Hi, we need a lead model for our coding kit: a wheeled humanoid robot that children of eight and up build from pin-and-beam blocks, then program from a phone. It should drive and turn, wave both arms, change the look of its eyes, notice something ahead and feel a press on either hand. We expect 30,000 a year at a middle price. Parents will compare it with cheaper kits, so reuse pieces wherever you can.

Built up, it has to stay under 250 mm tall, 260 mm across with the arms at their widest, and 750 g with cells. It runs indoors on tables, hard floors and short carpet, at 0.3 m/s or better, and mustn't tip when it starts or stops. The arms should sweep at least 30 degrees. A hand should answer to less than 3 N and not fold away under that press. Plan on a 9 V supply, 4 W on average and 3 hours from one set of ordinary shop cells. EN 71 and EN 62115 apply. I want the cells out of reach without a tool, nothing small coming loose when they're changed, and no harm done if one goes in backwards.

It must fit the blocks that we already sell: 8 mm pitch, 4.9 mm round holes, 4.8 mm pins and cross-shaped axles of 4.8 mm nominal. Apart from changing cells, the child uses no tools and no glue. We're a plastics moulding shop with a small assembly line. Our moulds only take slides that pull square to the mould's edges, so anything at an odd angle costs us hand work.

The designer's answer:

## What the robot has to withstand

I size the drives for the full 750 g.

- **Starting:** at 2 m/s², each wheel needs 0.75 × 2 × 0.024 / 2 = 0.018 N m on a 48 mm tyre.
- **Short carpet:** taking drag as a tenth of the weight adds 0.75 × 9.81 × 0.1 × 0.024 / 2 = 0.009 N m, so 0.027 N m in all.
- **Energy:** 4 W × 3 h = 12 Wh.
- **Abuse:** a child holds a wheel or an arm, so every drive must survive a stall.

## Standing up, waving and carrying the cells

| Choice | Option | Result at the brief's limits |
|---|---|---|
| Stance | **Two driven wheels, ball castor behind** | Steers by wheel speed; stands when switched off |
| | Balancing on two wheels | Needs a tilt sensor and falls over when switched off |
| Arms | **One motor, two cranks** | Both arms wave together |
| | A motor at each shoulder | Independent arms, but a fourth motor module to pay for |
| Supply | **Six AA cells** | About 2 Wh each at this drain: 12 Wh |
| | Six AAA | Less than half the energy of AA: too little |
| | One 9 V block | 5 Wh at best: too little |
| Controller | **Upright on the back** | Height stays at 219 mm |
| | Flat above the wheel motors | Its 29.6 mm depth lifts the torso: about 249 mm, no slack |

The controller also puts its weight between the axle and the castor, which stands 72 mm behind the axle.

## One motor module, used three times

The wheels and the arms share a module 69.8 × 23.8 × 39.8 mm, with pin holes on the 8 mm grid. A 6 V can motor drives four spur stages of module 0.5: 36/8 × 36/10 × 29/14 × 32/16 = 67:1. At 80% efficiency that gives 0.0007 × 67.1 × 0.8 = 0.038 N m running and 0.19 N m stalled at the motor's full 0.8 A.

- **Wheels:** 0.027 N m needed, 0.038 available. Taking 12,500 rpm as the no-load speed, the output turns at 186 rpm, or 0.47 m/s. The full 0.027 N m takes off about 14%, leaving 0.40 m/s.
- **Axle:** an outer beam gives it a second bearing. Half of 750 g, 13 mm beyond that bearing's edge, makes 3.7 × 13 / 7 = about 7 MPa in the acetal cross.
- **Stall:** the bridges limit at 0.25 A. That leaves 0.19 × 0.25 / 0.8 = 0.06 N m, over twice what a wheel needs, and a held motor takes only 0.25² × 7.5 = 0.5 W. Each motor also has a resettable fuse that trips at 0.5 A, in case a bridge fails.

## Turning a crank into a wave

The crank throws 8 mm and a 16 mm link lifts the arm 24 mm from its root. The swing is ± asin(8/24) = ±19.5°, or 39°. One hole further out gives only 29°. One hole further in puts the hanging block where the link runs.

An arm with its hand weighs about 18 g. With all of that at the hand, 69 mm out, it needs 0.012 N m. The link's lean makes the 8 mm crank act as 9 at worst, so the two links ask 2 × 0.012 × 9/24 = 0.009 N m of it, against 0.038.

The block's pin slides in the link, because the arm's hole moves 24 × (1 − cos 19.5°) = 1.4 mm sideways. Each arm is two bent beams with a forearm beam between their ends. They bend by 53.13°, so the forearm beam's last hole, five pitches from the knee, falls back on the grid.

Raised, the arms span 232 mm. Two more holes in each upper arm would take them to about 262.

## Hands that feel and stay put

A coil spring holds each plunger out with 1 N. After 1.3 mm the plunger lands on the case, before the switch under it runs out of travel. Spring and switch together then push back with 1.9 + 0.3 = 2.2 N.

That force acts 12 mm off the wrist pin: 0.026 N m. The friction pin should hold about 0.12 N m, an estimate still to be tested. The press also acts 44 mm from the arm's root: 0.097 N m, or 0.097 × 9/24 = 0.036 N m at the crank. The geared motor has to hold that, which is to be tested too.

## Pieces and how they are made

| Family | Material | Process | What it asks of the shape |
|---|---|---|---|
| Beams, cranks, links, panels, hubs, cases | ABS | Injection moulding | 0.6° draft on most outer walls; pockets between beam holes |
| Pins, axles, bushes, gears, plungers | Acetal | Injection moulding | Pins parted along their axis, ends hollowed by slides |
| Tyres | TPE | Injection moulding | Bore 0.8 mm under the rim's size; an inner ridge sits in the rim's groove |
| Eye panes, lens, run key | PC | Injection moulding, polished | Gates kept out of sight |
| Cell contacts | Spring steel, nickel plated | Stamping | One strip width, simple bends |
| Plunger springs | Stainless steel 304 | Coiling | Closed ends |
| Boards | FR4 | Surface mount; most sockets through-hole | Held by pegs, ribs, screws or the motor's solder tags |

At 30,000 robots a year, with many copies of the commonest pieces in each, moulds are the clear choice. The bent beam also needs hand work. Three side holes in its short leg lie aslant to our slides, so they are drilled in a jig: 12 holes a robot.

Friction pins have 4.94 mm bands, in holes that are 4.81 to 4.9 mm at their narrowest. Pins that turn are 4.64.

## Bought parts and cells

We buy the motors, encoder magnets, steel gear pins, screws, ball castor, switches, LED matrices, connectors and cells. The cell lid has two captive screws in brass inserts. Ribs about 6.6 mm apart stand ahead of each plus contact: a cell's pip passes, its flat end does not.

Shop cells are 49.5 to 50.5 mm long. Contacts bent only to meet a 50.3 mm cell would miss the shortest by 0.4 mm at each end. So they are stamped leaning 4° further, which brings them 0.65 mm nearer: the shortest cell still presses each back by 0.25 mm. The model shows them pressed by a 50.3 mm cell.

## Seven ribbons

Three six-core leads serve the motors and their encoders. Two three-core leads serve the hands, and two four-core leads the face and chest. Moulded reliefs hold them where they leave the motor cases, hands and chest. The wheel motors lie opposite ways up, so the left ribbon makes a half turn under its mudguard to keep the same plug wiring.

## Building and taking apart

The factory closes the motors, controller, face, chest and hands, and cements the castor. The child then:

1. builds the base, with the castor between the wheel motors;
2. sets on the torso with its arms;
3. plugs in the motors, pushes the controller on from behind and plugs in the sensor leads;
4. adds the front, chest sensor, shoulders and head;
5. fits the wheels, cells and lid.

To reach the controller's front ports, the two panels behind the shoulders come off first, then the sensor plugs; the controller then pulls off backward.

## Check against the brief

| Target | Verdict |
|---|---|
| Height under 250 mm | Met: 219 |
| Span under 260 mm | Met: 232, arms raised |
| Mass under 750 g | Estimated 640 g; to be weighed |
| 0.3 m/s | Met by calculation: 0.40 on carpet |
| Short carpet | To be tested; the castor's cup clears the floor by 4 mm |
| No tipping | To be tested. With the mass about 28 mm behind the axle and 90 mm up, the castor lifts at 9.81 × 28/90 = 3 m/s²; the controller ramps at 2. The run key stops the bridges directly, so that stop has to be worked out too |
| Arm sweep 30° | Met: 39° |
| Press under 3 N, hand stays put | 2.2 N by calculation; the wrist's grip and the arm motor's hold to be tested |
| Eyes change, something ahead is noticed | Two 8 × 8 LED fields and an infrared sensor; its range to be tested |
| Programmed from a phone | Not shown: the main board's radio and the app have to be specified |
| 9 V, 4 W, 3 h | 9 V met: 6 × 1.5; run time to be tested, no slack. If it falls short, motors and LEDs must draw less |
| Cell access, captive screws | Met: two screws hold the lid, and 4 mm clips behind 2.4 mm holes keep them in it |
| Reversed cell | The ribs hold its flat end about 0.5 mm off the contact; to be tested. Its pip pushes the minus contact back 1.8 mm; whether that springs back is to be worked out |
| EN 71, EN 62115 | To be tested |
| Existing blocks, no tools or glue | The pitch is 8 mm and the child only pushes pieces together. Axle fit not shown: cross holes narrow to 4.72 mm, under the 4.8 mm axles; to be tried, and opened if too tight |
| 30,000 a year, moulding limits | Slides pull square, but 12 × 30,000 = 360,000 holes a year are drilled by hand; the line's capacity for that is to be worked out |
| Middle price, reuse | Not costed: pieces, moulds and hand work have to be priced. One motor module serves three times, one bent beam four |

Weak spots that I accept or still have to settle:

- The cranks run in the open. At its full 0.8 A a stalled motor would push a link with 0.19 / 0.008 = 24 N. The bridges' 0.25 A limit brings that down to 0.06 / 0.008 = 7.5 N, but it is more near the ends of the stroke, so finger pinching needs testing. If a trapped finger is still hurt, crank and link need a cover, which isn't in the model yet; the limit can come down only as far as the 0.036 N m that a pressed hand asks of the crank. All the bridges share one limit, because the motor plugs are alike and a child may swap them.
- A push of about 10 N on a hand would turn the wrist. The arm may give way sooner: at the bridges' 0.25 A limit its motor holds 0.06 × 24/9 / 0.044 = about 3.6 N at the hand, plus whatever the gears' friction adds.
- Reaching the front ports means taking the controller off.

design.py (build123d, millimetres) builds the pieces and their assembly, and ends with product, the parts list, where each made piece names the folder of its shop programs. Its other words: bodies: what moves as one, the first standing still; joins: how the copies of a body hold; joints: a tree, each at 0 in the pose drawn; flexible: thin and springy; stops: copies that meet at the end of a range; loops: pins that close a linkage; couples: gears, screws, belts and cables; followers: pushed along until they touch; rolls: how it runs on the floor; springs: their two ends; cables: drawn only; order: each copy with the way it comes from, and how far; show: about six seconds of the product at work; along: threaded on before the wire is fixed; yearly: how many are made in a year; spec: the ratings, loads, sizes and flows of such a product; drives: what moves each axis; tools: tool points with their payload. Part 1 of 3:

FILE: design.py
import functools
import math
from collections import defaultdict

from build123d import *


# The beam system: 8 mm pitch, 4.9 pin hole, 4.8 pin, 4.8 cross hole; what turns in a pin hole is 4.64 across
U = 8
GAP = 0.1  # every piece stops this far short of its cell
HALF = U / 2 - GAP
HOLE_D, MOUTH_D, LAND = 4.9, 5.8, 6.2
SOCKET = 7.0  # depth of a hole that is open at its far end, where the pin's lips spring out
END_HOLE_D, END_R, LONGEST_WITH_END_HOLE = 3.6, 3.3, 5
POCKET_L, POCKET_W, POCKET_DEPTH, RING_D = 3.6, 5.6, 1.9, 7.0
CROSS, CROSS_ARM, AXLE_R, CROSS_GRIP = 4.8, 1.8, 0.7, 0.04  # a cross hole grips the flanks of an axle
GRIP, GLUE = 0.02, 0.06
PIN_D, SMOOTH_PIN_D, PIN_BORE, PIN_LIP_D, PIN_LIP = 4.8, 4.64, 3, 5.6, 0.8
PIN_COLLAR_D, PIN_COLLAR, PIN_SLIT, PIN_SLIT_DEPTH, PIN_RIB_D, PIN_RIB_W, PIN_SHORT = 5.6, 1.5, 1.3, 5.2, 4.94, 0.9, 0.15
AXLE_STUB, LONG_STUB, WHEEL_AXLE, CRANK_AXLE, TIE_AXLE = 6.4, 12, 7 * U, 69, 23
SHUT_OFF = 4  # degrees, on the edges of a notch where the mould's halves close on each other
DRAFT, HOLE_DRAFT, HOLE_WAIST, MOUTH_FLARE, SEAT, PEG_D, LEAD_IN = 0.6, 0.9, 4.86, 0.05, 2.6, 2, 0.4
BENT_LONG, BENT_SHORT, BEND = 6, 4, math.degrees(math.atan2(4, 3))
THIN_H = 3.9
CRANK_W, CRANK_BOSS, LINK_W, LINK_END_HOLE_D, LINK_MOUTH_D = 7.0, 0.4, 7.2, 3, PIN_COLLAR_D + 0.06
LINK_SIDE_D, LINK_SIDE_MOUTH_D = 4.2, 5  # the link is slimmer than a beam, and would not fill round side holes of full size
SWEEP = 3.65  # half the width of crank and link, 0.25 under a beam's, so that they clear the beams that they pass
CRANK_DIMPLE, CRANK_WINDOW = 3.1, 2  # from a cross hole's axis to the floor of its side holes and of the end hole
BUSH_D, BUSH_WAIST, BUSH_L = 7.6, 6.6, 4
NECK_L, NECK_W, NECK_WALL = 23.8, 15.8, 1.4

# Panels and fairings: u along them, v across the three-hole side, w across the two-hole side
SKIN, CURVE_R, CURVE_V, CURVE_W, CURVE_LEAN = 1.1, 13, 19.9, 11.9, 0.4
PANEL_HALF, PAD_HALF, NOTCH, PANEL_POST_FOOT = 19.9, 7, 1.2, -2.6
END_POCKET, END_POCKET_DEPTH = [(4.4, 5.3, 0.5), (14.8, 5.3, 0.5), (11.5, 9.2, 2), (7, 10.4, 2), (4.4, 10.4, 0.5)], 5.6
LINE_W, LINE_DEPTH = 0.8, 0.2
PANEL_LINES = [[(-21, 7.5), (-15, 7.5), (-10, 4.5), (10, 4.5), (15, 7.5), (21, 7.5)], [(-21, 13), (-15, 13), (-10, 15), (10, 15), (15, 13), (21, 13)]]
FAIRINGS = {5: (39.8, 35.6, 4.8), 7: (55.8, 51.6, 7)}  # holes long: long edge, short edge, taper
FAIRING_STEP, FAIRING_BACK, BOSS_U, SCOOP_D, COLLAR_D, WEB_POCKET = 17.4, 1.3, 12, 6.8, 9, (2.9, 4.8)

# Wheels
TYRE_D, TYRE_W, TYRE_EDGE, RIM_D, RIM_W, RIM_WALL, RIDGE_D, RIDGE_W = 48, 15.6, 1, 31.4, 13.6, 1.4, 30.2, 1.6
HUB_WEB, HUB_BOSS_D, HUB_BOSS_TOP, HUB_HOLES, SPOKE = 1.6, 7, 6.8, 6, 1.2
WHEEL_X, TYRE_STRETCH = 56.1, 0.8

# Motor module, x along it from the output, z along the output
CASE_WALL, CASE_NOSE, CASE_STEP, CASE_END, CASE_Y, CASE_NARROW, CASE_WIDE, CASE_SPLIT = 1.1, 9.9, 20.1, 59.9, 11.9, 11.9, 19.9, 5
NOSE_CORNERS = (4.4, -1.4)  # y where the nose's chamfer starts, x where it ends
NOSE_SOCKETS = [(x, y) for x in (0, U) for y in (U, -U)]
TAIL_SOCKET, TAIL_CROSS_HOLE, SOCKET_R = (7 * U, 0), (3 * U, 0), 3.6
CASE_SCREWS, SCREW_SEAT = [(x, s * y) for x, y in ((15.5, 9.6), (57, 9)) for s in (1, -1)], 8.5
MODULE, BACKLASH, SHIFT = 0.5, 0.12, 0.4
OUTPUT_TEETH, PINION_TEETH = 32, 8  # the pinion passes through the bore that pilots the motor's boss
# Compound gears from the output back: axis x, wheel teeth, its shift, wheel z, pinion teeth, its shift, pinion z
GEARS = {"third": (12, 29, -SHIFT, (1.3, 4), 16, 0, (-3.6, 1.3)),
         "second": (22.75, 36, -SHIFT, (4.2, 6.7), 14, SHIFT, (0.5, 4.2)),
         "first": (34.25, 36, -SHIFT, (14.6, 17.2), 10, SHIFT, (3.9, 8))}
OUTPUT_Z, SLEEVE_D, SHOULDER_D, BEARING_D, END_PLAY, GEAR_HUB_D, GEAR_BORE = (-3.5, 0.8), 7, 8, 7.2, 0.2, 6.3, 2.1
GEAR_PIN_D, GEAR_PIN_L, GEAR_PIN_Z, PILLAR_R = 2, 20, {"third": -9.5, "second": -9.5, "first": -1.2}, 2.15
MOTOR_X, MOTOR_FACE, MOTOR_D, MOTOR_FLATS, MOTOR_L, MOTOR_CAP, MOTOR_BOSS_D, MOTOR_BOSS, MOTOR_SHAFT_D = 45.25, 12.2, 20.1, 15.1, 25, 5, 6.1, 1.6, 2
MOTOR_FRONT_SHAFT, MOTOR_REAR_SHAFT, MOTOR_TAB_Y, PINION_Z = 5.7, 5.3, 6.6, (14.2, 17.7)
ENCODER_Z, ENCODER_W, ENCODER_H, SMALL_BOARD, MAGNET_D, MAGNET_H, MAGNET_Z = -15.4, 13.2, 16.6, 1, 6, 2, -18
PILOT_PLAY, PILOT_WALL, TIP_ROOM, CRADLE_X, CRADLE_T, CRADLE_TOP = 0.04, 1.3, 0.3, 4.5, 1.3, -2
ENCODER_PADS = [(5.4, y) for y in (6.1, 4.7, 3.3, -3.3, -4.7, -6.1)]
LEAD_NOTCH_W, LEAD_NOTCH_DEPTH, RELIEF_IN, RELIEF_OUT = 2.6, 7.6, 2.2, 2.6  # the lead leaves by a notch in the rim of the tail wall

# Self-tapping screws
SCREW_D, SCREW_HEAD_D, SCREW_HEAD_H, PILOT_D, CLEAR_D, WELL_D, POST_R, LONG_SCREW, SHORT_SCREW = 2.2, 4.2, 1.8, 1.7, 2.4, 4.8, 2.2, 9.5, 6.5

# Controller, x across, y up, z toward the robot's front
BOX_W, BOX_H, BOX_D, BOX_R, BOX_WALL, BOX_SPLIT = 55.8, 99.6, 29.6, 3, 1.4, -10
BOARD_T, BOARD_W, BOARD_H, BOARD_Z = 1.6, 52.4, 96.4, -9.9
BAY_FLOOR, BAY_RIM, BAY_WALL, LID_T, LID_EDGE, LID_RIB = (-12.1, -13.3), -21.6, 1.1, 1.6, 2, 2.8
BOX_SCREWS = [(x, y) for x in (24, -24) for y in (46, -46)]
LID_SCREWS, LID_SCREW_D, LID_SCREW_L, INSERT_D, INSERT_L = [(0, 46.4), (0, -46.4)], 2, 8, 3, 4  # captive M2 in brass inserts
LID_NECK_D, LID_NECK_L, CLIP_D, CLIP_T = 1.5, 5, 4, 0.4
LID_TONGUES, TONGUE_W, TONGUE_H = (-12, 12), 8, 2.5
FRONT_SOCKETS = [(s * 2 * U, y) for s in (1, -1) for y in (-46, 22, 38)]
SIDE_SOCKETS = [30, 38]
PORT_PITCH, PORT_END, PORT_WALL, PORT_DEPTH, PORT_AXIS = 2, 3.9, 0.55, 4.8, 2.55  # JST PH sockets, which hold their plugs by friction
PORT_STYLES = {"side": (4.8, 7.6), "upright": (4.5, 6), "surface": (5, 6.6)}  # thickness, length
NOSE_T, PORT_KEY, PLUG_T, PLUG_L = 3, 3, 4.4, 9.5  # each plug has a moulded grip that stands out of the case
MOTOR_PORTS, SPARE_ROW = [(x, -38.4) for x in (14.9, 0, -14.9)], -32.4
SPARE_PORTS = [(16.35, SPARE_ROW, 6)] + [(x, SPARE_ROW, 4) for x in (3.45, -7.45, -18.35)]
TOP_PORTS, TOP_PORT_Y, SIDE_PORT = [16.35, 5.45, -5.45, -16.35], 49.5, (-26.3, -23.7)
USB_Y, KEY_Y, SWITCH_Y, SOUNDER = -13, -3.8, 5.3, (0, 29)
SLIDER_BODY, SLIDER_LEVER, SLIDER_TRAVEL, SLIDER_X = (2.6, 6.7, 1.4), (1.5, 1.3, 0.8), 1.5, -23.5
KEY_SWITCH, KEY_BUTTON, KEY_STROKE, KEY_X = (2.6, 4.5, 3.3), (0.8, 2, 1.2), 0.2, -23.3
CONTROL_Z, CONTROL_H, CONTROL_FLANGE_H, CONTROL_PLAY = -5.7, 3.4, 4.8, 0.15
KEY_IDLE, KEY_ROOM = 0.2, 0.5  # the key's free travel before it meets the button, and its room round the switch's body
KEY_W, KEY_FLANGE, KEY_PROUD, KNOB_W, KNOB_FLANGE, KNOB_PROUD = 6, 8, 1.5, 4.4, 8, 2.5
CELL_D, CELL_L, CELL_PIP, CELL_PITCH, CELL_COUNT = 14.3, 50.3, 1.2, 14.5, 6  # IEC LR6
CELL_Z = BAY_FLOOR[1] - CELL_D / 2 - 0.05
CELL_ROWS = [CELL_PITCH * (k - (CELL_COUNT - 1) / 2) for k in range(CELL_COUNT)]
CELL_PLUS = [-(-1) ** k for k in range(CELL_COUNT)]  # the side of each cell's plus end
CONTACT_T, CONTACT_W, CONTACT_R, CONTACT_FOOT, CONTACT_LEAN, CONTACT_FLARE, CONTACT_TIP = 0.25, 6, 1, 3.2, 6, 24, 2.4
CONTACT_SET = 4  # degrees that a contact leans further as stamped, 0.65 at its crown; a cell presses it back
CONTACT_WAY, GUARD_T, GUARD_X = CONTACT_W + 0.6, 1, CELL_L / 2 - CELL_PIP + 0.05  # an LR6's pip (5.5 at most) passes between two guards, its flat end (7 at least) doesn't

# Face, x across, y up, z forward from its back
FACE_W, FACE_H, FACE_D, FACE_R, FACE_ROUND, FACE_WALL, COVER_T = 72, 48, 11.4, 18, 8, 1.2, 1.3
BEZEL, BEZEL_LAND, WINDOW, WINDOW_Z, DIVIDER, BAND_H, NOTCH_HALF, SEAM = (55, 31, 9.5), 0.7, (45, 21, 4.5), 8.2, 1.6, 7.8, 12, 0.1
FACE_SOCKETS = [(x, y) for x in (24, -24) for y in (12, -12)]
FACE_SCREWS, COVER_PEGS, TILE_X, TILE_W, CHIN_PEG_Y, PEG_FOOT = [(0, 13.5), (0, -13.5)], [(16, 18.2), (30.2, 7)], 6.2, 11.4, -18.2, 4
CREST, CREST_T, CREST_FOOT, CREST_PEG_X = [(12.5, 23), (7.5, 27), (2, 24.4)], 1.1, (1.6, 4.6), 3
MATRIX, MATRIX_H, MATRIX_X, DOT_PITCH, DOT_D, FACE_BOARD, FACE_BOARD_Z, FACE_PEGS = 16.4, 3.9, 12, 2, 1.5, (41.6, 18.6), 2, [(0, 7), (0, -7)]
BULGE, FACE_PORT_X = (44, 15.4, 2.8), -14  # room for the display driver, and the socket of its lead

# Chest sensor, z forward from its back
HEX_AF, HEX_CLIP, HEX_L, HEX_WALL, HEX_PLATE, LENS_D, LENS_R = 23.8, 12, 18.8, 1.2, 1.2, 12, 30
HEX_RIB, HEX_RIB_TOP, HEX_RIB_FOOT, HEX_POSTS, HEX_BOARD_Z, HEX_BOARD = (9.4, 13.1), 22.3, 16.2, [(0, 8.3), (0, -8.3)], 11.5, (13, 20.6)
CHEST_LEAD, CHEST_SLOT, CHEST_PADS = (5, -6.1), (5.4, 2.8), [(x, -3.6) for x in (2.7, 0.9, -0.9, -2.7)]  # the lead passes under the beam that carries the sensor

# Hand (a touch sensor), x along the forearm, z away from it
HAND_L, HAND_W, HAND_R, HAND_BAND, HAND_WALL, HAND_PEGS, HAND_SLOT = 24, 16, 3, 10, 1.3, [(-7.5, 4.9), (-7.5, -4.9)], 4.2
HAND_BOARD, HAND_BOARD_X, HAND_OUT, HAND_PADS = (12.8, 9.6), 4.05, 12, [(y, 3.8) for y in (-2.8, -4, -5.2)]
PLUNGER_D, PLUNGER_FROM, PLUNGER_TO, PLUNGER_CROSS, STEM_D, STEM_BORE = 6.6, 13.3, 23.2, 8.6, 4, 1.6
STROKE = PLUNGER_FROM - HAND_L / 2  # the plunger lands on the case
CUP_D, CUP_BORE, CUP_RIM, CUP_FLOOR, CUP_GUIDE, CUP_PLAY = 8.2, 6.3, 7, 9.8, (7.3, 8.5), 0.1  # the plunger's inner end
SPRING_D, SPRING_WIRE, SPRING_COILS, SPRING_FREE = 6, 0.45, 3, 6.2  # 1 N at rest, 1.9 N pressed
SWITCH_BODY, BUTTON_D, BUTTON_TRAVEL = (3.4, 3, 2.9), 1.2, 1.8

# Trailing ball castor
BALL_D, CASTOR_D, CASTOR_UP, CASTOR_OUT, CASTOR_RIM_D, CASTOR_RIM_T, CASTOR_WALL, CASTOR_REACH = 12, 18, 9.5, 6.5, 22, 2, 1.6, 6 * U

# The build: cells (i, j, k) of the grid; the wheel axles lie half a cell above row 0
FLOOR_ROW = TYRE_D / 2 - U / 2
CRANK_THROW, LINK_L = U, 2 * U
CRANK_RISE = math.degrees(math.asin(CRANK_THROW / (2 * LINK_L)))

CORE_D = 0.9  # the leads are ribbons of 28 AWG cores

X, Y, Z = Vector(1, 0, 0), Vector(0, 1, 0), Vector(0, 0, 1)
LOW = (Align.CENTER, Align.CENTER, Align.MIN)
LEAN, HOLE_LEAN = math.tan(math.radians(DRAFT)), math.tan(math.radians(HOLE_DRAFT))


# ---------------------------------------------------------------- features that many pieces share

def outline(corners):
    """A polygon of (x, y) or (x, y, corner radius)."""
    with BuildSketch() as sketch:
        Polygon(*[c[:2] for c in corners], align=None)
        for c in corners:
            if len(c) > 2 and c[2]:
                fillet(sketch.vertices().sort_by_distance((*c[:2], 0))[0], c[2])
    face = sketch.sketch.face()
    return face if face.normal_at().Z > 0 else -face


def rounded_box(w, h, r):
    return outline([(w / 2, h / 2, r), (-w / 2, h / 2, r), (-w / 2, -h / 2, r), (w / 2, -h / 2, r)])


def obround(w, h):
    with BuildSketch() as sketch:
        SlotOverall(w, h)
    return sketch.sketch.face()


def drawn(face, z0, z1, mode=Mode.ADD, draft=DRAFT):
    """The face raised from z0 to z1, narrower at z1 by the draft."""
    face = Pos(0, 0, z0) * (face if z1 > z0 else -face)
    return extrude(face, abs(z1 - z0), taper=draft, mode=mode)


def post(x, y, r, z0, z1, mode=Mode.ADD, draft=LEAN):
    """A round post or hole of radius r at z0, narrower at z1 by the draft."""
    plane = Plane((x, y, z0), z_dir=(0, 0, z1 - z0))
    h = abs(z1 - z0)
    return add(Solid.make_cone(r, r - h * draft, h, plane) if draft else Solid.make_cylinder(r, h, plane), mode=mode)


def bore(x, y, d, z0, z1):
    return post(x, y, d / 2, z0, z1, Mode.SUBTRACT, 0)


def peg(x, y, root, tip):
    """A peg that is cemented into a seat; its tip has a lead-in."""
    neck = tip + math.copysign(LEAD_IN, root - tip)
    post(x, y, PEG_D / 2, neck, root, draft=0)
    post(x, y, PEG_D / 2, neck, tip, draft=0.5)


def seat(x, y, d, z0, z1):
    """A hole from its mouth at z0 to z1: its far end is straight, to grip or bear, and the rest has draft."""
    knee = z1 + math.copysign(SEAT, z0 - z1)
    bore(x, y, d, knee, z1)
    post(x, y, d / 2, knee, z0, Mode.SUBTRACT, -HOLE_LEAN)


def waisted(x, y, d, z, *ends, draft=HOLE_LEAN):
    """A hole that two core pins form; it is narrowest at z, where they meet."""
    for end in ends:
        post(x, y, d / 2, z, end, Mode.SUBTRACT, -draft)


def rib(x0, x1, y0, y1, z0, z1, mode=Mode.ADD, draft=DRAFT):
    return drawn(outline([(x0, y0), (x1, y0), (x1, y1), (x0, y1)]), z0, z1, mode, draft)


def socket(x, y, face, way):
    """A pin hole with its mouth, from the face at z = face into the piece."""
    post(x, y, MOUTH_D / 2, face + way * (HALF - LAND / 2), face - way * GAP, Mode.SUBTRACT, -MOUTH_FLARE)
    seat(x, y, HOLE_WAIST, face, face + way * HALF)  # straight where the pin's band grips
    waisted(x, y, HOLE_WAIST, face + way * HALF, face + way * (SOCKET + 0.5))


def lip_room(x, y, foot, rim):
    """Eases the wall beside a socket's far end, where a pin's lips spring out."""
    post(x, y, MOUTH_D / 2, foot, rim, Mode.SUBTRACT, -LEAN)


def cross(grow=0.0, r=0.0, span=CROSS):
    t, a = span / 2 + grow, CROSS_ARM / 2 + grow
    quarter = [(t, -a, r), (t, a, r), (a, a, 0)]
    turn = lambda c, k: c if k == 0 else turn((-c[1], c[0], c[2]), k - 1)
    return outline([turn(c, k) for k in range(4) for c in quarter])


@functools.cache
def cross_hole(depth, lean=LEAN):
    """Grips an axle at z = 0 and opens by the draft toward z = depth."""
    with BuildPart() as hole:
        loft([cross(-CROSS_GRIP, 0.6), Pos(0, 0, depth) * cross(abs(depth) * lean - CROSS_GRIP, 0.6)], ruled=True)
    return hole.part


@functools.cache
def pin_hole(length=U, land=LAND, d=HOLE_D, mouth=MOUTH_D, straight=False, drafted=False):
    """A through hole along z with a mouth at each end. Where slides form it, it is straight; else only where a pin's bands grip."""
    r, flare = HOLE_WAIST / 2, 0 if straight else MOUTH_FLARE
    wall = [(d / 2, land / 2)] if straight else [(r, SEAT), (r + flare, land / 2)]
    if drafted:  # draft throughout, with the gripping size where a pin's bands begin
        band = U / 4 - PIN_RIB_W / 2
        wall = [(r + (z - band) * HOLE_LEAN, z) for z in (0, land / 2)]
    half = wall + [(mouth / 2, land / 2), (mouth / 2 + flare, length / 2), (0, length / 2)]
    with BuildPart() as hole:
        revolve(Plane.XZ * outline([(x, -z) for x, z in half[::-1] if z] + half), Axis.Z)
    return hole.part


@functools.cache
def pocket(depth=POCKET_DEPTH, width=POCKET_W):
    """The waisted pocket between two holes, from z = 0 down."""
    with BuildPart() as tool:
        with BuildSketch():
            Rectangle(POCKET_L, width)
            with GridLocations(U, 0, 2, 1):
                Circle(RING_D / 2, mode=Mode.SUBTRACT)
        extrude(amount=-depth)
    return tool.part


def bar(holes, height=2 * HALF, r=HALF, half=HALF):
    """The blank of a beam along x, its first hole at the origin, parted at z = 0."""
    with BuildSketch(mode=Mode.PRIVATE) as plan:
        with Locations((U * (holes - 1) / 2, 0)):
            if r < HALF:
                RectangleRounded(U * (holes - 1) + 2 * half, 2 * half, r)
            else:
                SlotCenterToCenter(U * (holes - 1), 2 * HALF)
    extrude(plan.sketch, height / 2, both=True, taper=DRAFT)


def side_pockets(holes, width=POCKET_W):
    for side in (1, -1):
        with Locations(*[Plane((U * (k + 0.5), side * HALF, 0), x_dir=(1, 0, 0), z_dir=(0, side, 0)) for k in range(holes - 1)]):
            add(pocket(width=width), mode=Mode.SUBTRACT)


def end_holes(*places, d=END_HOLE_D):
    with Locations(*[(x, 0, 0) for x in places]):
        Cylinder(d / 2, U, rotation=(0, 90, 0), mode=Mode.SUBTRACT)


# ---------------------------------------------------------------- beams, pins and axles

@functools.cache
def make_beam(holes):
    short = holes <= LONGEST_WITH_END_HOLE
    with BuildPart() as beam:
        bar(holes, r=END_R if short else HALF)
        with Locations(*[(U * k, 0, 0) for k in range(holes)]):
            add(pin_hole(), mode=Mode.SUBTRACT)
            add(pin_hole(straight=True), rotation=(90, 0, 0), mode=Mode.SUBTRACT)
        side_pockets(holes)
        if short:
            end_holes(-U / 2, U * (holes - 0.5))
    return beam.part


KNEE = Pos(U * (BENT_LONG - 1), 0, 0) * Rot(0, 0, -BEND)
BENT_LEGS = [(Location(), range(BENT_LONG)), (KNEE, range(BENT_SHORT))]
BENT_SIDE_HOLES = [(Location(), range(BENT_LONG - 1)), (KNEE, range(1, BENT_SHORT))]


def make_bent_beam(drilled=True):
    with BuildPart() as beam:
        with BuildSketch() as plan:
            for leg, holes in BENT_LEGS:
                with Locations(leg * Pos(U * holes[-1] / 2, 0)):
                    SlotCenterToCenter(U * holes[-1], 2 * HALF)
        extrude(amount=HALF, both=True, taper=DRAFT)
        for leg, holes in BENT_LEGS:
            with Locations(*[leg * Pos(U * k, 0, 0) for k in holes]):
                add(pin_hole(drafted=True), mode=Mode.SUBTRACT)
            with Locations(*[leg * Pos(U * (k + 0.5), 0, 0) * Rot(turn, 0, 0) * Pos(0, 0, HALF) for k in holes[:-1] for turn in (0, 180)]):
                add(pocket(), mode=Mode.SUBTRACT)
        for leg, holes in BENT_SIDE_HOLES[:1 + drilled]:
            with Locations(*[leg * Pos(U * k, 0, 0) for k in holes]):
                add(pin_hole(straight=True), rotation=(90, 0, 0), mode=Mode.SUBTRACT)
    return beam.part


def make_thin_beam(holes=5):
    with BuildPart() as beam:
        bar(holes, THIN_H)
        with Locations(*[(U * k, 0, 0) for k in range(holes)]):
            add(pin_hole(land=THIN_H - 2 * (HALF - LAND / 2), straight=True), mode=Mode.SUBTRACT)
    return beam.part


def make_link():
    with BuildPart() as link:
        bar(3, LINK_W, END_R, SWEEP)
        with Locations(*[(U * k, 0, 0) for k in range(3)]):
            add(pin_hole(LINK_W, LINK_W - PIN_COLLAR, mouth=LINK_MOUTH_D), mode=Mode.SUBTRACT)
            add(pin_hole(d=LINK_SIDE_D, mouth=LINK_SIDE_MOUTH_D, straight=True), rotation=(90, 0, 0), mode=Mode.SUBTRACT)
        side_pockets(3, LINK_SIDE_MOUTH_D)
        end_holes(-U / 2, LINK_L + U / 2, d=LINK_END_HOLE_D)
    return link.part


def make_crank():
    with BuildPart() as crank:
        bar(2, CRANK_W - 2 * CRANK_BOSS, END_R, SWEEP)
        for x, side in ((0, -1), (CRANK_THROW, 1)):  # bosses keep the web off the beams and the link
            post(x, 0, SWEEP - 0.1, side * (CRANK_W / 2 - CRANK_BOSS), side * CRANK_W / 2, draft=0)
        bore(CRANK_THROW, 0, MOUTH_D, CRANK_W / 2 - CRANK_BOSS, U)
        with Locations((0, 0, 0), (CRANK_THROW, 0, 0)):
            add([cross_hole(U / 2), cross_hole(-U / 2)], mode=Mode.SUBTRACT)
            with GridLocations(0, 2 * CRANK_DIMPLE + U, 1, 2):
                Cylinder(END_HOLE_D / 2, U, rotation=(90, 0, 0), mode=Mode.SUBTRACT)
        end_holes(CRANK_THROW + CRANK_WINDOW + U / 2)
    return crank.part


def pin_half(end, d, ribs=()):
    """A slit pin, not yet hollowed, from the collar at x = 0 to its tip at x = end. The lips have a ramp each way, so it comes out by hand."""
    s, r, lip = math.copysign(1, end), d / 2, PIN_LIP_D / 2
    section = [(0, 0), (end, 0), (end, r - 0.05), (end - s * 0.5 * PIN_LIP, lip), (end - s * 0.56 * PIN_LIP, lip), (end - s * PIN_LIP, r)]
    for x in sorted(ribs, key=abs, reverse=True):  # friction bands
        section += [(x + s * PIN_RIB_W, r), (x + s * PIN_RIB_W / 2, PIN_RIB_D / 2), (x - s * PIN_RIB_W / 2, PIN_RIB_D / 2), (x - s * PIN_RIB_W, r)]
    section += [(s * PIN_COLLAR / 2, r), (s * PIN_COLLAR / 2, PIN_COLLAR_D / 2), (0, PIN_COLLAR_D / 2)]
    revolve(outline(section), Axis.X)
    with Locations((end, 0, 0)):
        Box(2 * PIN_SLIT_DEPTH, U, PIN_SLIT, mode=Mode.SUBTRACT)
        Box(2 * PIN_SLIT_DEPTH, PIN_SLIT, U, mode=Mode.SUBTRACT)


def pin_ends(layers):
    return PIN_SHORT - U, U * (layers - 1) - PIN_SHORT


def pin_bore(end, depth):
    """The core pin that hollows one end."""
    return Solid.make_cone(PIN_BORE / 2, PIN_BORE / 2 - depth * LEAN, depth, Plane((end, 0, 0), z_dir=(-end, 0, 0)))


@functools.cache
def make_pin(layers=2, friction=True):
    a, b = pin_ends(layers)
    with BuildPart() as pin:
        pin_half(a, PIN_D if friction else SMOOTH_PIN_D, [-U / 4] * friction)
        pin_half(b, PIN_D if friction else SMOOTH_PIN_D, [U / 4, 3 * U / 4, 5 * U / 4][:2 * layers - 3] * friction)
        add([pin_bore(end, (b - a) / 2) for end in (a, b)], mode=Mode.SUBTRACT)
    return pin.part


def make_axle_pin(stub=AXLE_STUB):
    a = pin_ends(2)[0]
    with BuildPart() as pin:
        pin_half(a, SMOOTH_PIN_D)
        add(pin_bore(a, -a - 1), mode=Mode.SUBTRACT)
        extrude(Plane.YZ * cross(r=AXLE_R, span=SMOOTH_PIN_D), stub)
    return pin.part


@functools.cache
def make_axle(length):
    with BuildPart() as axle:
        extrude(Plane.YZ * cross(r=AXLE_R, span=SMOOTH_PIN_D), length / 2, both=True)
        tip = [(-length / 2, 0), (length / 2, 0), (length / 2, CROSS / 2 - 0.5), (length / 2 - 1.5, CROSS / 2 + 1), (1.5 - length / 2, CROSS / 2 + 1), (-length / 2, CROSS / 2 - 0.5)]
        revolve(outline(tip), Axis.X, mode=Mode.INTERSECT)  # lead-in at both ends
    return axle.part


def make_bush():
    r, w, h = BUSH_D / 2, BUSH_WAIST / 2, BUSH_L / 2 - GAP
    with BuildPart() as bush:
        revolve(Plane.XZ * outline([(0, -h), (r, -h), (r, 0.9 - h), (w, -0.4), (w, 0.4), (r, h - 0.9), (r, h), (0, h)]), Axis.Z)
        add([cross_hole(h), cross_hole(-h)], mode=Mode.SUBTRACT)
    return bush.part


def neck_room():
    with BuildPart() as room:
        drawn(rounded_box(NECK_L - 2 * NECK_WALL, NECK_W - 2 * NECK_WALL, 0.6), -HALF, HALF - NECK_WALL)
    return room.part


def make_neck():
    with BuildPart() as neck:
        drawn(rounded_box(NECK_L, NECK_W, 0.6), -HALF, HALF)
        add(neck_room(), mode=Mode.SUBTRACT)
        rib(0.5 - NECK_L / 2, NECK_L / 2 - 0.5, -HALF - 0.1, HALF + 0.1, HALF - 1, -HALF)
        with GridLocations(U, 0, 3, 1):
            add(pin_hole(), mode=Mode.SUBTRACT)
    return neck.part


# ---------------------------------------------------------------- panels and fairings

def curve(inset=0.0, shift=0.0, back=-2 * U, foot=-HALF):
    """The section that panels and fairings share, in v and w."""
    lean = CURVE_LEAN / (CURVE_W + HALF)
    v, w = CURVE_V - inset - shift, CURVE_W - inset
    return [(back, foot), (v - lean * (foot + HALF), foot), (v - lean * (w + HALF), w, CURVE_R - inset), (back, w)]


@functools.cache
def fairing_body(holes, inset=0.0):
    """A fairing's outer shape as a solid, or with inset the space under its skin, running on past its ends."""
    long, short, taper = FAIRINGS[holes]
    with BuildPart() as body:
        stations = (-2, long / 2, long + 2)
        loft([Plane.YZ.offset(u) * outline(curve(inset, taper * (u / short) ** 2, foot=-HALF - bool(inset))) for u in stations])
    return body.part


def end_pocket(u, way):
    """The pocket in the end face at u, toward way."""
    face = Plane.YZ.offset(u) * outline(END_POCKET)
    return Solid.extrude_taper(face if way > 0 else -face, Vector(way * END_POCKET_DEPTH, 0, 0), 1)


def end_socket(u, v, w, way):
    with BuildPart() as hole:
        with Locations(Plane((u, v, w), z_dir=(way, 0, 0))):
            Cylinder(HOLE_D / 2, SOCKET + 0.3, align=LOW)
            Cylinder(MOUTH_D / 2, HALF - LAND / 2, align=LOW)
    return hole.part


def lip_notch(u0, u1):
    """Eases the inside of the skin, where the lips of the corner pin spring out."""
    r = PIN_LIP_D / 2 + GRIP
    section = [(2 * U - r, -U), (2 * U + r + U * LEAN, -U), (2 * U + r, r, r - 0.05), (2 * U - r, r)]
    with BuildPart() as notch:
        extrude(Plane.YZ.offset(u0) * outline(section), u1 - u0)
    return notch.part


FAIRING_HOLES = [(0, 0), (U, 0), (2 * U, 0), (0, U)]
PANEL_HOLES = [(0, U), (2 * U, 0)]


def end_webs():
    """The waisted pockets between the holes in a fairing's end face."""
    between = [((U / 2, 0), Y), ((3 * U / 2, 0), Y), ((0, U / 2), Z)]
    return [Plane((GAP, v, w), x_dir=along, z_dir=-X) * pocket(*WEB_POCKET) for (v, w), along in between]


def fairing_corner():
    """Here the skin gives way to the round corner of the end block."""
    with BuildPart() as corner:
        rib(-U, GAP + SOCKET + NOTCH, 2 * U, 4 * U, -U, 0, draft=SHUT_OFF)
    return corner.part


@functools.cache
def scoop():
    with BuildPart() as tool:
        post(BOSS_U, 2 * U, SCOOP_D / 2 + 0.15, CURVE_W + 1, HALF)
    return tool.part


@functools.cache
def make_fairing(holes=5, hand=1):
    """hand = 1 right, -1 left (mirrored in v)."""
    long, short, taper = FAIRINGS[holes]
    outside, block_end = fairing_body(holes), GAP + SOCKET
    with BuildPart() as fairing:
        add(outside)
        add(fairing_body(holes, SKIN), mode=Mode.SUBTRACT)
        slant = (long - short) / (CURVE_V - taper + HALF)
        edge = [(GAP, FAIRING_BACK - HALF), (FAIRING_STEP, FAIRING_BACK - HALF), (FAIRING_STEP, -HALF), (long, -HALF, 1), (long - slant * 3.5 * U, 3.5 * U - HALF), (GAP, 3.5 * U - HALF)]
        drawn(outline(edge), -HALF - 1, CURVE_W + 1, Mode.INTERSECT)
        with BuildPart(mode=Mode.PRIVATE) as inside:
            section = [(0.2 - HALF, -HALF, END_R), (3 * U, -HALF), (3 * U, CURVE_W + 1), (-HALF, CURVE_W + 1)]
            extrude(Plane.YZ.offset(GAP) * outline(section), SOCKET)  # the end block
            split(bisect_by=Plane((block_end, 0, CURVE_W), z_dir=(-1, 0, LEAN)))
            post(BOSS_U, 2 * U, HALF - 0.05, HALF, -HALF)
            post(BOSS_U, 2 * U, COLLAR_D / 2, CURVE_W + 1, HALF - 1)
            add(outside, mode=Mode.INTERSECT)
        add(inside.part)
        with BuildPart(mode=Mode.PRIVATE) as corner:
            add(fairing_corner())
            add(Solid.make_cylinder(HALF - 0.15, block_end, Plane((0, 2 * U, 0), z_dir=X)), mode=Mode.SUBTRACT)
        add([corner.part, lip_notch(block_end - 0.1, block_end + NOTCH), *end_webs()], mode=Mode.SUBTRACT)
        post(BOSS_U, 2 * U, HALF - 0.3, -HALF, HALF)  # the part of the boss that stands out of the skin
        add(scoop(), mode=Mode.SUBTRACT)
        with Locations((BOSS_U, 2 * U, 0)):
            add(pin_hole(), mode=Mode.SUBTRACT)
        add([end_socket(GAP, v, w, 1) for v, w in FAIRING_HOLES], mode=Mode.SUBTRACT)
        add(end_pocket(GAP, 1), mode=Mode.SUBTRACT)
        if hand < 0:
            mirror(about=Plane.XZ, mode=Mode.REPLACE)
    return fairing.part


@functools.cache
def panel_body(inset=0.0, half=PANEL_HALF):
    section = curve(inset, back=inset - HALF, foot=-HALF - bool(inset))
    section[-1] += (HALF - GAP - inset,)
    with BuildPart() as body:
        extrude(Plane.YZ * outline(section), half, both=True)
    return body.part


def make_panel():
    outside, rib_at = panel_body(), PANEL_HALF - SOCKET
    with BuildPart() as panel:
        add(outside)
        add(panel_body(SKIN, PANEL_HALF + 1), mode=Mode.SUBTRACT)
        with Locations((0, -HALF, 0)):
            Box(3 * PANEL_HALF, 2 * HALF, 2 * U, mode=Mode.SUBTRACT)  # the rolled edge ends at its widest line
        with BuildPart(mode=Mode.PRIVATE) as inside:
            section = [(-HALF, U - HALF, HALF - 0.2), (2 * U - HALF, U - HALF, 1), (2 * U - HALF + GAP, -HALF, END_R), (3 * U, -HALF), (3 * U, 2 * U), (-HALF, 2 * U)]
            extrude(Plane.YZ.offset(rib_at) * outline(section), SOCKET)  # end rib
            split(bisect_by=Plane((rib_at, 0, CURVE_W), z_dir=(1, 0, LEAN)))
            mirror(about=Plane.YZ)
            for u in (-U, 0, U):
                post(u, 2 * U, SOCKET_R, CURVE_W, PANEL_POST_FOOT)
            post(0, 0, HALF - 0.2, CURVE_W, U - HALF)
            add(outside, mode=Mode.INTERSECT)
        add(inside.part)
        with BuildPart(mode=Mode.PRIVATE) as pad:
            loft([Pos(0, 0, U) * outline([(-PAD_HALF - 4, -HALF), (PAD_HALF + 4, -HALF), (PAD_HALF + 4, 0), (-PAD_HALF - 4, 0)]),
                  Pos(0, 0, CURVE_W) * outline([(-PAD_HALF, GAP - HALF), (PAD_HALF, GAP - HALF), (PAD_HALF, 0), (-PAD_HALF, 0)])], ruled=True)
            add(panel_body(SKIN / 2), mode=Mode.SUBTRACT)
        add(pad.part)
        with BuildPart(mode=Mode.PRIVATE) as lines:
            for line in PANEL_LINES:
                band = [(u, v - LINE_W / 2) for u, v in line] + [(u, v + LINE_W / 2) for u, v in line[::-1]]
                extrude(outline(band), 2 * U)
            add(panel_body(LINE_DEPTH, PANEL_HALF + 2), mode=Mode.SUBTRACT)
        add(lines.part, mode=Mode.SUBTRACT)
        with Locations((0, 0, U)):  # the pad has a cross hole with round mouths
            add([cross_hole(U / 2), cross_hole(-U / 2)], mode=Mode.SUBTRACT)
        for s in (1, -1):
            post(0, 0, MOUTH_D / 2, U + s * LAND / 2, U + s * U / 2, Mode.SUBTRACT, -MOUTH_FLARE)
        with BuildPart(mode=Mode.PRIVATE) as crosses:
            grips = [(u, 2 * U, AXLE_STUB - U / 2 + GAP) for u in (-U, 0, U)]
            with Locations(*grips):
                add(cross_hole(2 * U, -LEAN))
            add(panel_body(SKIN + 0.1, PANEL_HALF + 1), mode=Mode.INTERSECT)  # cored up to the skin
            with Locations(*grips):
                add(cross_hole(-U))
        add(crosses.part, mode=Mode.SUBTRACT)
        for s in (1, -1):
            add(lip_notch(*sorted((s * (rib_at + GAP), s * (rib_at - NOTCH)))), mode=Mode.SUBTRACT)
            add([end_socket(s * PANEL_HALF, v, w, -s) for v, w in PANEL_HOLES], mode=Mode.SUBTRACT)
            add(end_pocket(s * PANEL_HALF, -s), mode=Mode.SUBTRACT)
    return panel.part


# ---------------------------------------------------------------- wheels and castor

def make_tyre():
    r, ridge, h = (RIM_D - TYRE_STRETCH) / 2, (RIDGE_D - TYRE_STRETCH) / 2, TYRE_W / 2
    section = [(r, -h, 0.5), (TYRE_D / 2, -h, TYRE_EDGE), (TYRE_D / 2, h, TYRE_EDGE), (r, h, 0.5), (r, RIDGE_W / 2 + 1), (ridge, RIDGE_W / 2), (ridge, -RIDGE_W / 2), (r, -RIDGE_W / 2 - 1)]
    with BuildPart() as tyre:
        revolve(Plane.XZ * outline(section), Axis.Z)
    return tyre.part


def make_hub():
    r, h, web = RIM_D / 2, RIM_W / 2, HUB_WEB / 2
    half = [(RIDGE_D / 2, 0), (RIDGE_D / 2, RIDGE_W / 2), (r, RIDGE_W / 2 + 1), (r - 0.06, h), (r - RIM_WALL, h), (RIDGE_D / 2 - RIM_WALL, web), (0, web)]
    with BuildPart() as hub:
        revolve(Plane.XZ * outline([(x, -z) for x, z in half[:0:-1]] + half[1:]), Axis.Z)
        post(0, 0, HUB_BOSS_D / 2, 0, TYRE_W / 2)
        post(0, 0, HUB_BOSS_D / 2, 0, -TYRE_W / 2)
        with PolarLocations(U, HUB_HOLES):
            post(0, 0, HUB_BOSS_D / 2, 0, HUB_BOSS_TOP)
            rib(HUB_BOSS_D / 2 - 0.5, r - U - 1, -SPOKE / 2, SPOKE / 2, 0, HUB_BOSS_TOP - 3)
        with PolarLocations(U * math.cos(math.pi / HUB_HOLES), HUB_HOLES, 180 / HUB_HOLES):
            rib(-SPOKE / 2, SPOKE / 2, -1.2, 1.2, 0, HUB_BOSS_TOP)
        with PolarLocations(U, HUB_HOLES):
            waisted(0, 0, HOLE_WAIST, 0, -h, h)
        add([cross_hole(U), cross_hole(-U)], mode=Mode.SUBTRACT)
    return hub.part


CASTOR_SEAT = CASTOR_OUT - TYRE_D / 2  # below the holder's arm, which lies level with the axles


def make_castor_holder():
    with BuildPart() as holder:
        bar(6)
        post(CASTOR_REACH, 0, CASTOR_D / 2 + CASTOR_WALL, 0, HALF)
        post(CASTOR_REACH, 0, CASTOR_D / 2 + CASTOR_WALL, 0, CASTOR_SEAT)
        seat(CASTOR_REACH, 0, CASTOR_D + GLUE, HALF, CASTOR_SEAT)
        with Locations(*[(U * k, 0, 0) for k in range(5)]):
            add(pin_hole(), mode=Mode.SUBTRACT)
            add(pin_hole(straight=True), rotation=(90, 0, 0), mode=Mode.SUBTRACT)
    return holder.part


def make_castor_cup():
    with BuildPart() as cup:
        Cylinder(CASTOR_D / 2, CASTOR_UP, align=LOW)
        fillet(cup.edges().group_by(Axis.Z)[-1], 2)
        post(0, 0, CASTOR_RIM_D / 2, 0, -CASTOR_RIM_T, draft=0)
        post(0, 0, CASTOR_D / 2, -CASTOR_RIM_T, -CASTOR_RIM_T - 0.5, draft=4)
        with Locations((0, 0, BALL_D / 2 - CASTOR_OUT)):
            Sphere(BALL_D / 2 + 0.1, mode=Mode.SUBTRACT)
    return cup.part


def make_castor_ball():
    with BuildPart() as ball:
        Sphere(BALL_D / 2)
    return ball.part


# ---------------------------------------------------------------- motor module

def tip_radius(count, shift):
    return MODULE * (count / 2 + 1 + shift - 0.3 * max(shift, 0))


def teeth(count, shift=0.0, gap_on_x=False):
    """The outline of an involute spur gear, 20 degrees."""
    angle, pitch = math.radians(20), MODULE * count / 2
    base, tip, root = pitch * math.cos(angle), tip_radius(count, shift), pitch - MODULE * (1.25 - shift)
    involute = lambda a: math.tan(a) - a
    thick = (MODULE * (math.pi / 2 + 2 * shift * math.tan(angle)) - BACKLASH / 2) / (2 * pitch)
    flank = lambda r: thick + involute(angle) - involute(math.acos(min(base / r, 1)))
    point = lambda r, a: (r * math.cos(a), r * math.sin(a), 0)
    radii, step, edges = (root, (max(root, base) + tip) / 2, tip), 2 * math.pi / count, []
    for k in range(count):
        a = step * (k + 0.5 * gap_on_x)
        rising, falling = [point(r, a - flank(r)) for r in radii], [point(r, a + flank(r)) for r in radii[::-1]]
        edges += [Edge.make_three_point_arc(*rising), Edge.make_line(rising[-1], falling[0]), Edge.make_three_point_arc(*falling), Edge.make_line(falling[-1], point(root, a + step - flank(root)))]
    return Face(Wire(edges))


def toothed(count, shift, span, gap_on_x=False):
    extrude(Pos(0, 0, span[0]) * teeth(count, shift, gap_on_x), span[1] - span[0], dir=(0, 0, 1))


def make_gear(stage):
    _, wheel, wheel_shift, wheel_z, pinion, pinion_shift, pinion_z = GEARS[stage]
    with BuildPart() as gear:
        toothed(wheel, wheel_shift, wheel_z)
        toothed(pinion, pinion_shift, pinion_z, True)
        if wheel_z[0] > pinion_z[1]:
            post(0, 0, GEAR_HUB_D / 2, wheel_z[0], pinion_z[1])
        waisted(0, 0, GEAR_BORE, (pinion_z[0] + wheel_z[1]) / 2, pinion_z[0], wheel_z[1], draft=LEAN)
    return gear.part


def make_pinion():
    with BuildPart() as pinion:
        toothed(PINION_TEETH, SHIFT, PINION_Z, True)
        bore(0, 0, MOTOR_SHAFT_D - 2 * GRIP, *PINION_Z)
    return pinion.part


def make_output_gear():
    with BuildPart() as gear:
        toothed(OUTPUT_TEETH, 0, OUTPUT_Z)
        post(0, 0, SHOULDER_D / 2, OUTPUT_Z[1], CASE_SPLIT - END_PLAY)
        post(0, 0, SLEEVE_D / 2, CASE_SPLIT - END_PLAY, CASE_NARROW)
        post(0, 0, SLEEVE_D / 2, OUTPUT_Z[0], -CASE_NARROW)
        add([cross_hole(CASE_NARROW), cross_hole(-CASE_NARROW)], mode=Mode.SUBTRACT)
    return gear.part


@functools.cache
def case_body(side, inset=0.0):
    """The lid (side = 1) or the box (side = -1) as a solid, or with inset the room in it."""
    nose, y, end, slip = CASE_NOSE - inset, CASE_Y - inset, CASE_END - inset, inset * 0.41
    plan = [(-nose, slip - NOSE_CORNERS[0], 3), (NOSE_CORNERS[1] + slip, -y, 3), (end, -y, 2.5 - inset), (end, y, 2.5 - inset), (NOSE_CORNERS[1] + slip, y, 3), (-nose, NOSE_CORNERS[0] - slip, 3)]
    with BuildPart() as body:
        drawn(outline(plan), CASE_SPLIT, side * (CASE_WIDE - inset))
        rib(-2 * U, CASE_STEP + inset + 0.1, -2 * U, 2 * U, side * (CASE_WIDE + 1), side * (CASE_NARROW - inset), Mode.SUBTRACT)
    return body.part


def lead_notch():
    with BuildPart() as notch:
        rib(CASE_END - 3, CASE_END + 3, -LEAD_NOTCH_W / 2, LEAD_NOTCH_W / 2, CASE_SPLIT - LEAD_NOTCH_DEPTH, CASE_SPLIT, draft=-SHUT_OFF)
    return notch.part


def make_motor_box():
    floor, nose_floor, ledge = CASE_WALL / 2 - CASE_WIDE, CASE_WALL / 2 - CASE_NARROW, MOTOR_FACE - MOTOR_L
    with BuildPart() as box:
        add(case_body(-1))
        add(case_body(-1, CASE_WALL), mode=Mode.SUBTRACT)
        with BuildPart(mode=Mode.PRIVATE) as inside:
            for s in (1, -1):  # the motor's cradle
                rib(MOTOR_X - 2, MOTOR_X + 2, *sorted((s * (ENCODER_H / 2 + 0.2), s * CASE_Y)), floor, ledge)
                for x in (MOTOR_X - CRADLE_X, MOTOR_X + CRADLE_X):
                    rib(x - CRADLE_T / 2, x + CRADLE_T / 2, *sorted((s * (ENCODER_H / 2 + 0.2), s * CASE_Y)), floor, CRADLE_TOP)
            can_foot = ledge + MOTOR_CAP - 0.4
            seat(MOTOR_X, 0, MOTOR_D - GRIP, CRADLE_TOP, can_foot)  # four ribs centre the can's tail
            post(MOTOR_X, 0, MOTOR_D / 2 - 0.2, can_foot, ledge, Mode.SUBTRACT)
            post(0, 0, SLEEVE_D / 2 + 1.35, nose_floor, OUTPUT_Z[0] - END_PLAY, draft=HOLE_LEAN)  # output bearing
            for x, y in NOSE_SOCKETS:
                post(x, y, SOCKET_R, nose_floor, SOCKET - CASE_NARROW, draft=HOLE_LEAN)
            post(*TAIL_SOCKET, SOCKET_R, floor, SOCKET - CASE_WIDE)
            post(*TAIL_CROSS_HOLE, SOCKET_R, floor, U + 1 - CASE_WIDE)
            for stage, (x, *_, pinion_z) in GEARS.items():
                post(x, 0, PILLAR_R + 0.15, floor, pinion_z[0] - END_PLAY)
            for x, y in CASE_SCREWS:
                post(x, y, POST_R - 0.05 if x < CASE_STEP else POST_R + 0.2, floor, CASE_SPLIT)
            add(case_body(-1, CASE_WALL / 4), mode=Mode.INTERSECT)
        add(inside.part)
        seat(0, 0, BEARING_D, 0, -CASE_NARROW)
        for x, y in NOSE_SOCKETS:
            socket(x, y, -CASE_NARROW, 1)
            lip_room(x, y, SOCKET - CASE_NARROW, CASE_SPLIT)
        socket(*TAIL_SOCKET, -CASE_WIDE, 1)
        lip_room(*TAIL_SOCKET, SOCKET - CASE_WIDE, CASE_SPLIT)
        with Locations((*TAIL_CROSS_HOLE, U - 0.2 - CASE_WIDE)):
            add(cross_hole(-U), mode=Mode.SUBTRACT)
        bore(*TAIL_CROSS_HOLE, MOUTH_D, -CASE_WIDE - 1, HALF - LAND / 2 - CASE_WIDE)
        for stage, (x, *_) in GEARS.items():
            seat(x, 0, GEAR_PIN_D - 1.5 * GRIP, CASE_SPLIT, GEAR_PIN_Z[stage])
        for x, y in CASE_SCREWS:
            waisted(x, y, PILOT_D - 0.05, SCREW_SEAT - LONG_SCREW - 1, CASE_SPLIT)
        add(lead_notch(), mode=Mode.SUBTRACT)
    return box.part


def screw_wells():
    with BuildPart() as wells:
        for x, y in CASE_SCREWS:
            r, s = WELL_D / 2 + 0.1, math.copysign(1, y)
            far = (x + r, y - s * r, r - 0.3) if x < CASE_STEP else (x + U, y - s * r)  # open to the side, or to the corner
            drawn(outline([(x - r, y - s * r, r - 0.3), far, (far[0], 2 * y), (x - r, 2 * y)]), CASE_WIDE + 1, SCREW_SEAT)
    return wells.part

def make_motor_lid():
    roof, nose_roof = CASE_WIDE - CASE_WALL / 2, CASE_NARROW - CASE_WALL / 2
    over_second = GEARS["second"][3][1] + END_PLAY
    with BuildPart() as lid:
        add(case_body(1))
        add(case_body(1, CASE_WALL), mode=Mode.SUBTRACT)
        with BuildPart(mode=Mode.PRIVATE) as inside:
            post(0, 0, SLEEVE_D / 2 + 1.3, nose_roof, CASE_SPLIT)  # output bearing
            for x, y in NOSE_SOCKETS:
                post(x, y, SOCKET_R, nose_roof, CASE_SPLIT)
            post(*TAIL_SOCKET, SOCKET_R, roof, CASE_WIDE - SOCKET)
            post(GEARS["third"][0], 0, PILLAR_R + 0.1, nose_roof, over_second + 0.3)
            post(GEARS["second"][0], 0, PILLAR_R + 0.1, roof, over_second)
            post(MOTOR_X, 0, MOTOR_BOSS_D / 2 + PILOT_WALL, roof, MOTOR_FACE)  # pilots the motor's boss, in one piece with the seat of the first gear's pin
            bore(MOTOR_X, 0, MOTOR_BOSS_D + PILOT_PLAY, MOTOR_FACE, MOTOR_FACE + MOTOR_BOSS)
            post(MOTOR_X, 0, (MOTOR_BOSS_D + PILOT_PLAY) / 2, MOTOR_FACE + MOTOR_BOSS, roof, Mode.SUBTRACT)
            post(MOTOR_X, 0, MOTOR_BOSS_D / 2 + LEAD_IN, MOTOR_FACE, MOTOR_FACE + LEAD_IN, Mode.SUBTRACT, 1)
            first_x, first_teeth, first_shift, first_z, *_ = GEARS["first"]
            post(first_x, 0, tip_radius(first_teeth, first_shift) + TIP_ROOM, roof, over_second, Mode.SUBTRACT, -LEAN)  # room for the first gear
            post(first_x, 0, PILLAR_R + 0.3, roof, first_z[1] + END_PLAY)
            for x, y in CASE_SCREWS:
                drawn(Pos(x + (x > CASE_STEP) * 2, y + math.copysign(2, y)) * rounded_box(WELL_D + 2.4 + (x > CASE_STEP) * 4, WELL_D + 6.4, 3.2), roof, SCREW_SEAT - 1.2)
                post(x, y, POST_R - 0.05, SCREW_SEAT - 1, CASE_SPLIT)
            for s in (1, -1):  # these hold the motor on its seat
                rib(MOTOR_X - 0.75, MOTOR_X + 0.75, *sorted((s * 6, s * CASE_Y)), roof, MOTOR_FACE)
            add(case_body(1, CASE_WALL / 4), mode=Mode.INTERSECT)
        add(inside.part)
        seat(0, 0, BEARING_D, 0, CASE_NARROW)
        for x, y in NOSE_SOCKETS:
            socket(x, y, CASE_NARROW, -1)
        socket(*TAIL_SOCKET, CASE_WIDE, -1)
        lip_room(*TAIL_SOCKET, CASE_WIDE - SOCKET, CASE_SPLIT)
        for stage, (x, *_) in GEARS.items():
            seat(x, 0, GEAR_PIN_D + 0.06, CASE_SPLIT, GEAR_PIN_Z[stage] + GEAR_PIN_L + 0.15)
        add(screw_wells(), mode=Mode.SUBTRACT)
        for x, y in CASE_SCREWS:
            seat(x, y, CLEAR_D, CASE_SPLIT, SCREW_SEAT)
    return lid.part


def make_motor():
    """A 130 can motor with a shaft at each end; its face is at z = 0."""
    with BuildPart() as motor:
        for z0, z1, less in ((0, MOTOR_CAP - MOTOR_L, 0), (MOTOR_CAP - MOTOR_L, -MOTOR_L, 1)):
            with BuildSketch(Plane.XY.offset(z0)):
                Circle((MOTOR_D - less) / 2)
                Rectangle(MOTOR_FLATS - less, MOTOR_D, mode=Mode.INTERSECT)
            extrude(amount=z1 - z0)
        post(0, 0, MOTOR_BOSS_D / 2, -MOTOR_L - MOTOR_BOSS, MOTOR_BOSS, draft=0)
        with Locations((0, MOTOR_TAB_Y, -MOTOR_L), (0, -MOTOR_TAB_Y, -MOTOR_L)):
            Cylinder(0.6, 6.2)  # solder tags
        bore(0, 0, MOTOR_SHAFT_D + 0.06, -2 * MOTOR_L, MOTOR_L)
    return motor.part


def make_motor_shaft():
    with BuildPart() as shaft:
        post(0, 0, MOTOR_SHAFT_D / 2, -MOTOR_L - MOTOR_REAR_SHAFT, MOTOR_FRONT_SHAFT, draft=0)
        chamfer(shaft.edges().filter_by(GeomType.CIRCLE), 0.2)
    return shaft.part


def make_magnet():
    with BuildPart() as magnet:
        Cylinder(MAGNET_D / 2, MAGNET_H, align=LOW)
        bore(0, 0, MOTOR_SHAFT_D + GLUE, 0, MAGNET_H)
    return magnet.part


def make_gear_pin():
    with BuildPart() as pin:
        Cylinder(GEAR_PIN_D / 2, GEAR_PIN_L, align=LOW)
        chamfer(pin.edges().filter_by(GeomType.CIRCLE), 0.2)
    return pin.part


def cross_recess(z):
    with Locations((0, 0, z)):
        Box(2.2, 0.5, 2, mode=Mode.SUBTRACT)
        Box(0.5, 2.2, 2, mode=Mode.SUBTRACT)


def make_screw(length):
    r, head = SCREW_D / 2, SCREW_HEAD_D / 2
    with BuildPart() as screw:
        revolve(Plane.XZ * outline([(0, -length), (0.2, -length), (r, 1.8 - length), (r, 0), (head, 0), (head, 1), (0.67 * head, SCREW_HEAD_H), (0, SCREW_HEAD_H)]), Axis.Z)
        cross_recess(SCREW_HEAD_H)
    return screw.part


# Bare boards: width, height, corner radius, thickness, holes (x, y, d)
BOARDS = {"encoder": (ENCODER_W, ENCODER_H, 1, SMALL_BOARD, [(0, 0, 3), (0, MOTOR_TAB_Y, 1.3), (0, -MOTOR_TAB_Y, 1.3)]),
          "main": (BOARD_W, BOARD_H, 1.6, BOARD_T, [(x, y, CLEAR_D) for x, y in BOX_SCREWS]),
          "face": (*FACE_BOARD, 1, SMALL_BOARD, [(x, y, PEG_D + 0.2) for x, y in FACE_PEGS]),
          "chest": (*HEX_BOARD, 2, SMALL_BOARD, [(x, y, PEG_D + 0.2) for x, y in HEX_POSTS]),
          "hand": (*HAND_BOARD, 0.5, SMALL_BOARD, [])}


def make_board(name):
    w, h, r, t, holes = BOARDS[name]
    with BuildPart() as board:
        extrude(rounded_box(w, h, r), t)
        for x, y, d in holes:
            bore(x, y, d, 0, t)
    return board.part


# ---------------------------------------------------------------- controller

def box_plan(inset=0.0):
    return rounded_box(BOX_W - 2 * inset, BOX_H - 2 * inset, BOX_R - inset)


@functools.cache
def box_front_body(inset=0.0):
    with BuildPart() as body:
        drawn(box_plan(inset), BOX_SPLIT, -inset)
    return body.part


def port_width(poles):
    return PORT_END + PORT_PITCH * (poles - 1)


BOARD_TOP = BOARD_Z + BOARD_T
FRONT_PORTS = [(*at, 6) for at in MOTOR_PORTS] + SPARE_PORTS
INNER_WALL = BOX_WALL + 0.08 - BOX_W / 2  # x of the wall that the key and the knob bear on


def box_notches():
    """Openings from the rim: the four top ports, the side port and USB."""
    with BuildPart() as notches:
        over_port = PORT_STYLES["side"][0] + 0.2
        reach = TOP_PORTS[0] + port_width(4) / 2 + 0.7
        rib(-reach, reach, BOX_H / 2 - 3, BOX_H / 2 + 3, BOX_SPLIT, BOARD_TOP + over_port, draft=SHUT_OFF)
        for y, w, h in ((SIDE_PORT[1], port_width(4) + 1.2, over_port), (USB_Y, 8.8, 3.4)):
            rib(-BOX_W / 2 - 3, 3 - BOX_W / 2, y - w / 2, y + w / 2, BOX_SPLIT, BOARD_TOP + h, draft=SHUT_OFF)
    return notches.part


def control_windows(reach=2):
    """For the run key and the knob of the power switch."""
    with BuildPart() as windows:
        for y, w in ((KEY_Y, KEY_W), (SWITCH_Y, KNOB_W + SLIDER_TRAVEL)):
            extrude(Plane.YZ.offset(INNER_WALL) * Pos(y, CONTROL_Z) * rounded_box(w + 2 * CONTROL_PLAY, CONTROL_H + 2 * CONTROL_PLAY, 1), -reach)
    return windows.part


def lip_grooves():
    """In the roof behind the side sockets, where a pin's lips spring out."""
    with BuildPart() as grooves:
        for s in (1, -1):
            for y in SIDE_SOCKETS:
                rib(*sorted((s * (BOX_W / 2 - SOCKET - NOTCH), s * (BOX_W / 2 - SOCKET + GAP))), y - 2, y + 2, -HALF, MOUTH_D / 2 - HALF)
    return grooves.part


def make_box_front():
    roof = -BOX_WALL / 2
    with BuildPart() as shell:
        add(box_front_body())
        add(box_front_body(BOX_WALL), mode=Mode.SUBTRACT)
        with BuildPart(mode=Mode.PRIVATE) as inside:
            for x, y in FRONT_SOCKETS:
                post(x, y, SOCKET_R, roof, -SOCKET)
            for x, y in BOX_SCREWS:
                post(x, y, POST_R + 0.15, roof, BOARD_TOP)
                rib(*sorted((math.copysign(abs(x) - 1.6, x), x * 1.2)), *sorted((math.copysign(abs(y) - 1.6, y), y * 1.1)), roof, BOARD_TOP)  # joined to the corner
            for s in (1, -1):
                for y in SIDE_SOCKETS:
                    rib(*sorted((s * (BOX_W / 2 - SOCKET), s * BOX_W / 2)), y - SOCKET_R, y + SOCKET_R, roof, -HALF - SOCKET_R)
            add(box_front_body(BOX_WALL / 4), mode=Mode.INTERSECT)
        add(inside.part)
        for x, y in FRONT_SOCKETS:
            socket(x, y, 0, -1)
            lip_room(x, y, -SOCKET, BOX_SPLIT)
        add([end_socket(s * BOX_W / 2, y, -HALF, -s) for s in (1, -1) for y in SIDE_SOCKETS], mode=Mode.SUBTRACT)
        add([lip_grooves(), box_notches(), control_windows()], mode=Mode.SUBTRACT)
        for x, y in BOX_SCREWS:
            seat(x, y, PILOT_D, BOARD_TOP, BAY_FLOOR[1] + LONG_SCREW + 1.5)
        for row in (MOTOR_PORTS[0][1], SPARE_ROW):  # a window for each row of ports
            ends = [x + s * (port_width(poles) / 2 + 0.3) for x, y, poles in FRONT_PORTS if y == row for s in (1, -1)]
            with Locations(((min(ends) + max(ends)) / 2, row, 0)):
                Box(max(ends) - min(ends), PLUG_T + 0.5, 2 * BOX_WALL, mode=Mode.SUBTRACT)
        with Locations((*SOUNDER, 0)):
            with PolarLocations(3.4, 6):
                Cylinder(1.1, 2 * BOX_WALL, mode=Mode.SUBTRACT)
            Cylinder(1.1, 2 * BOX_WALL, mode=Mode.SUBTRACT)
    return shell.part


RIM_INSET = (BOX_SPLIT - BAY_RIM) * LEAN
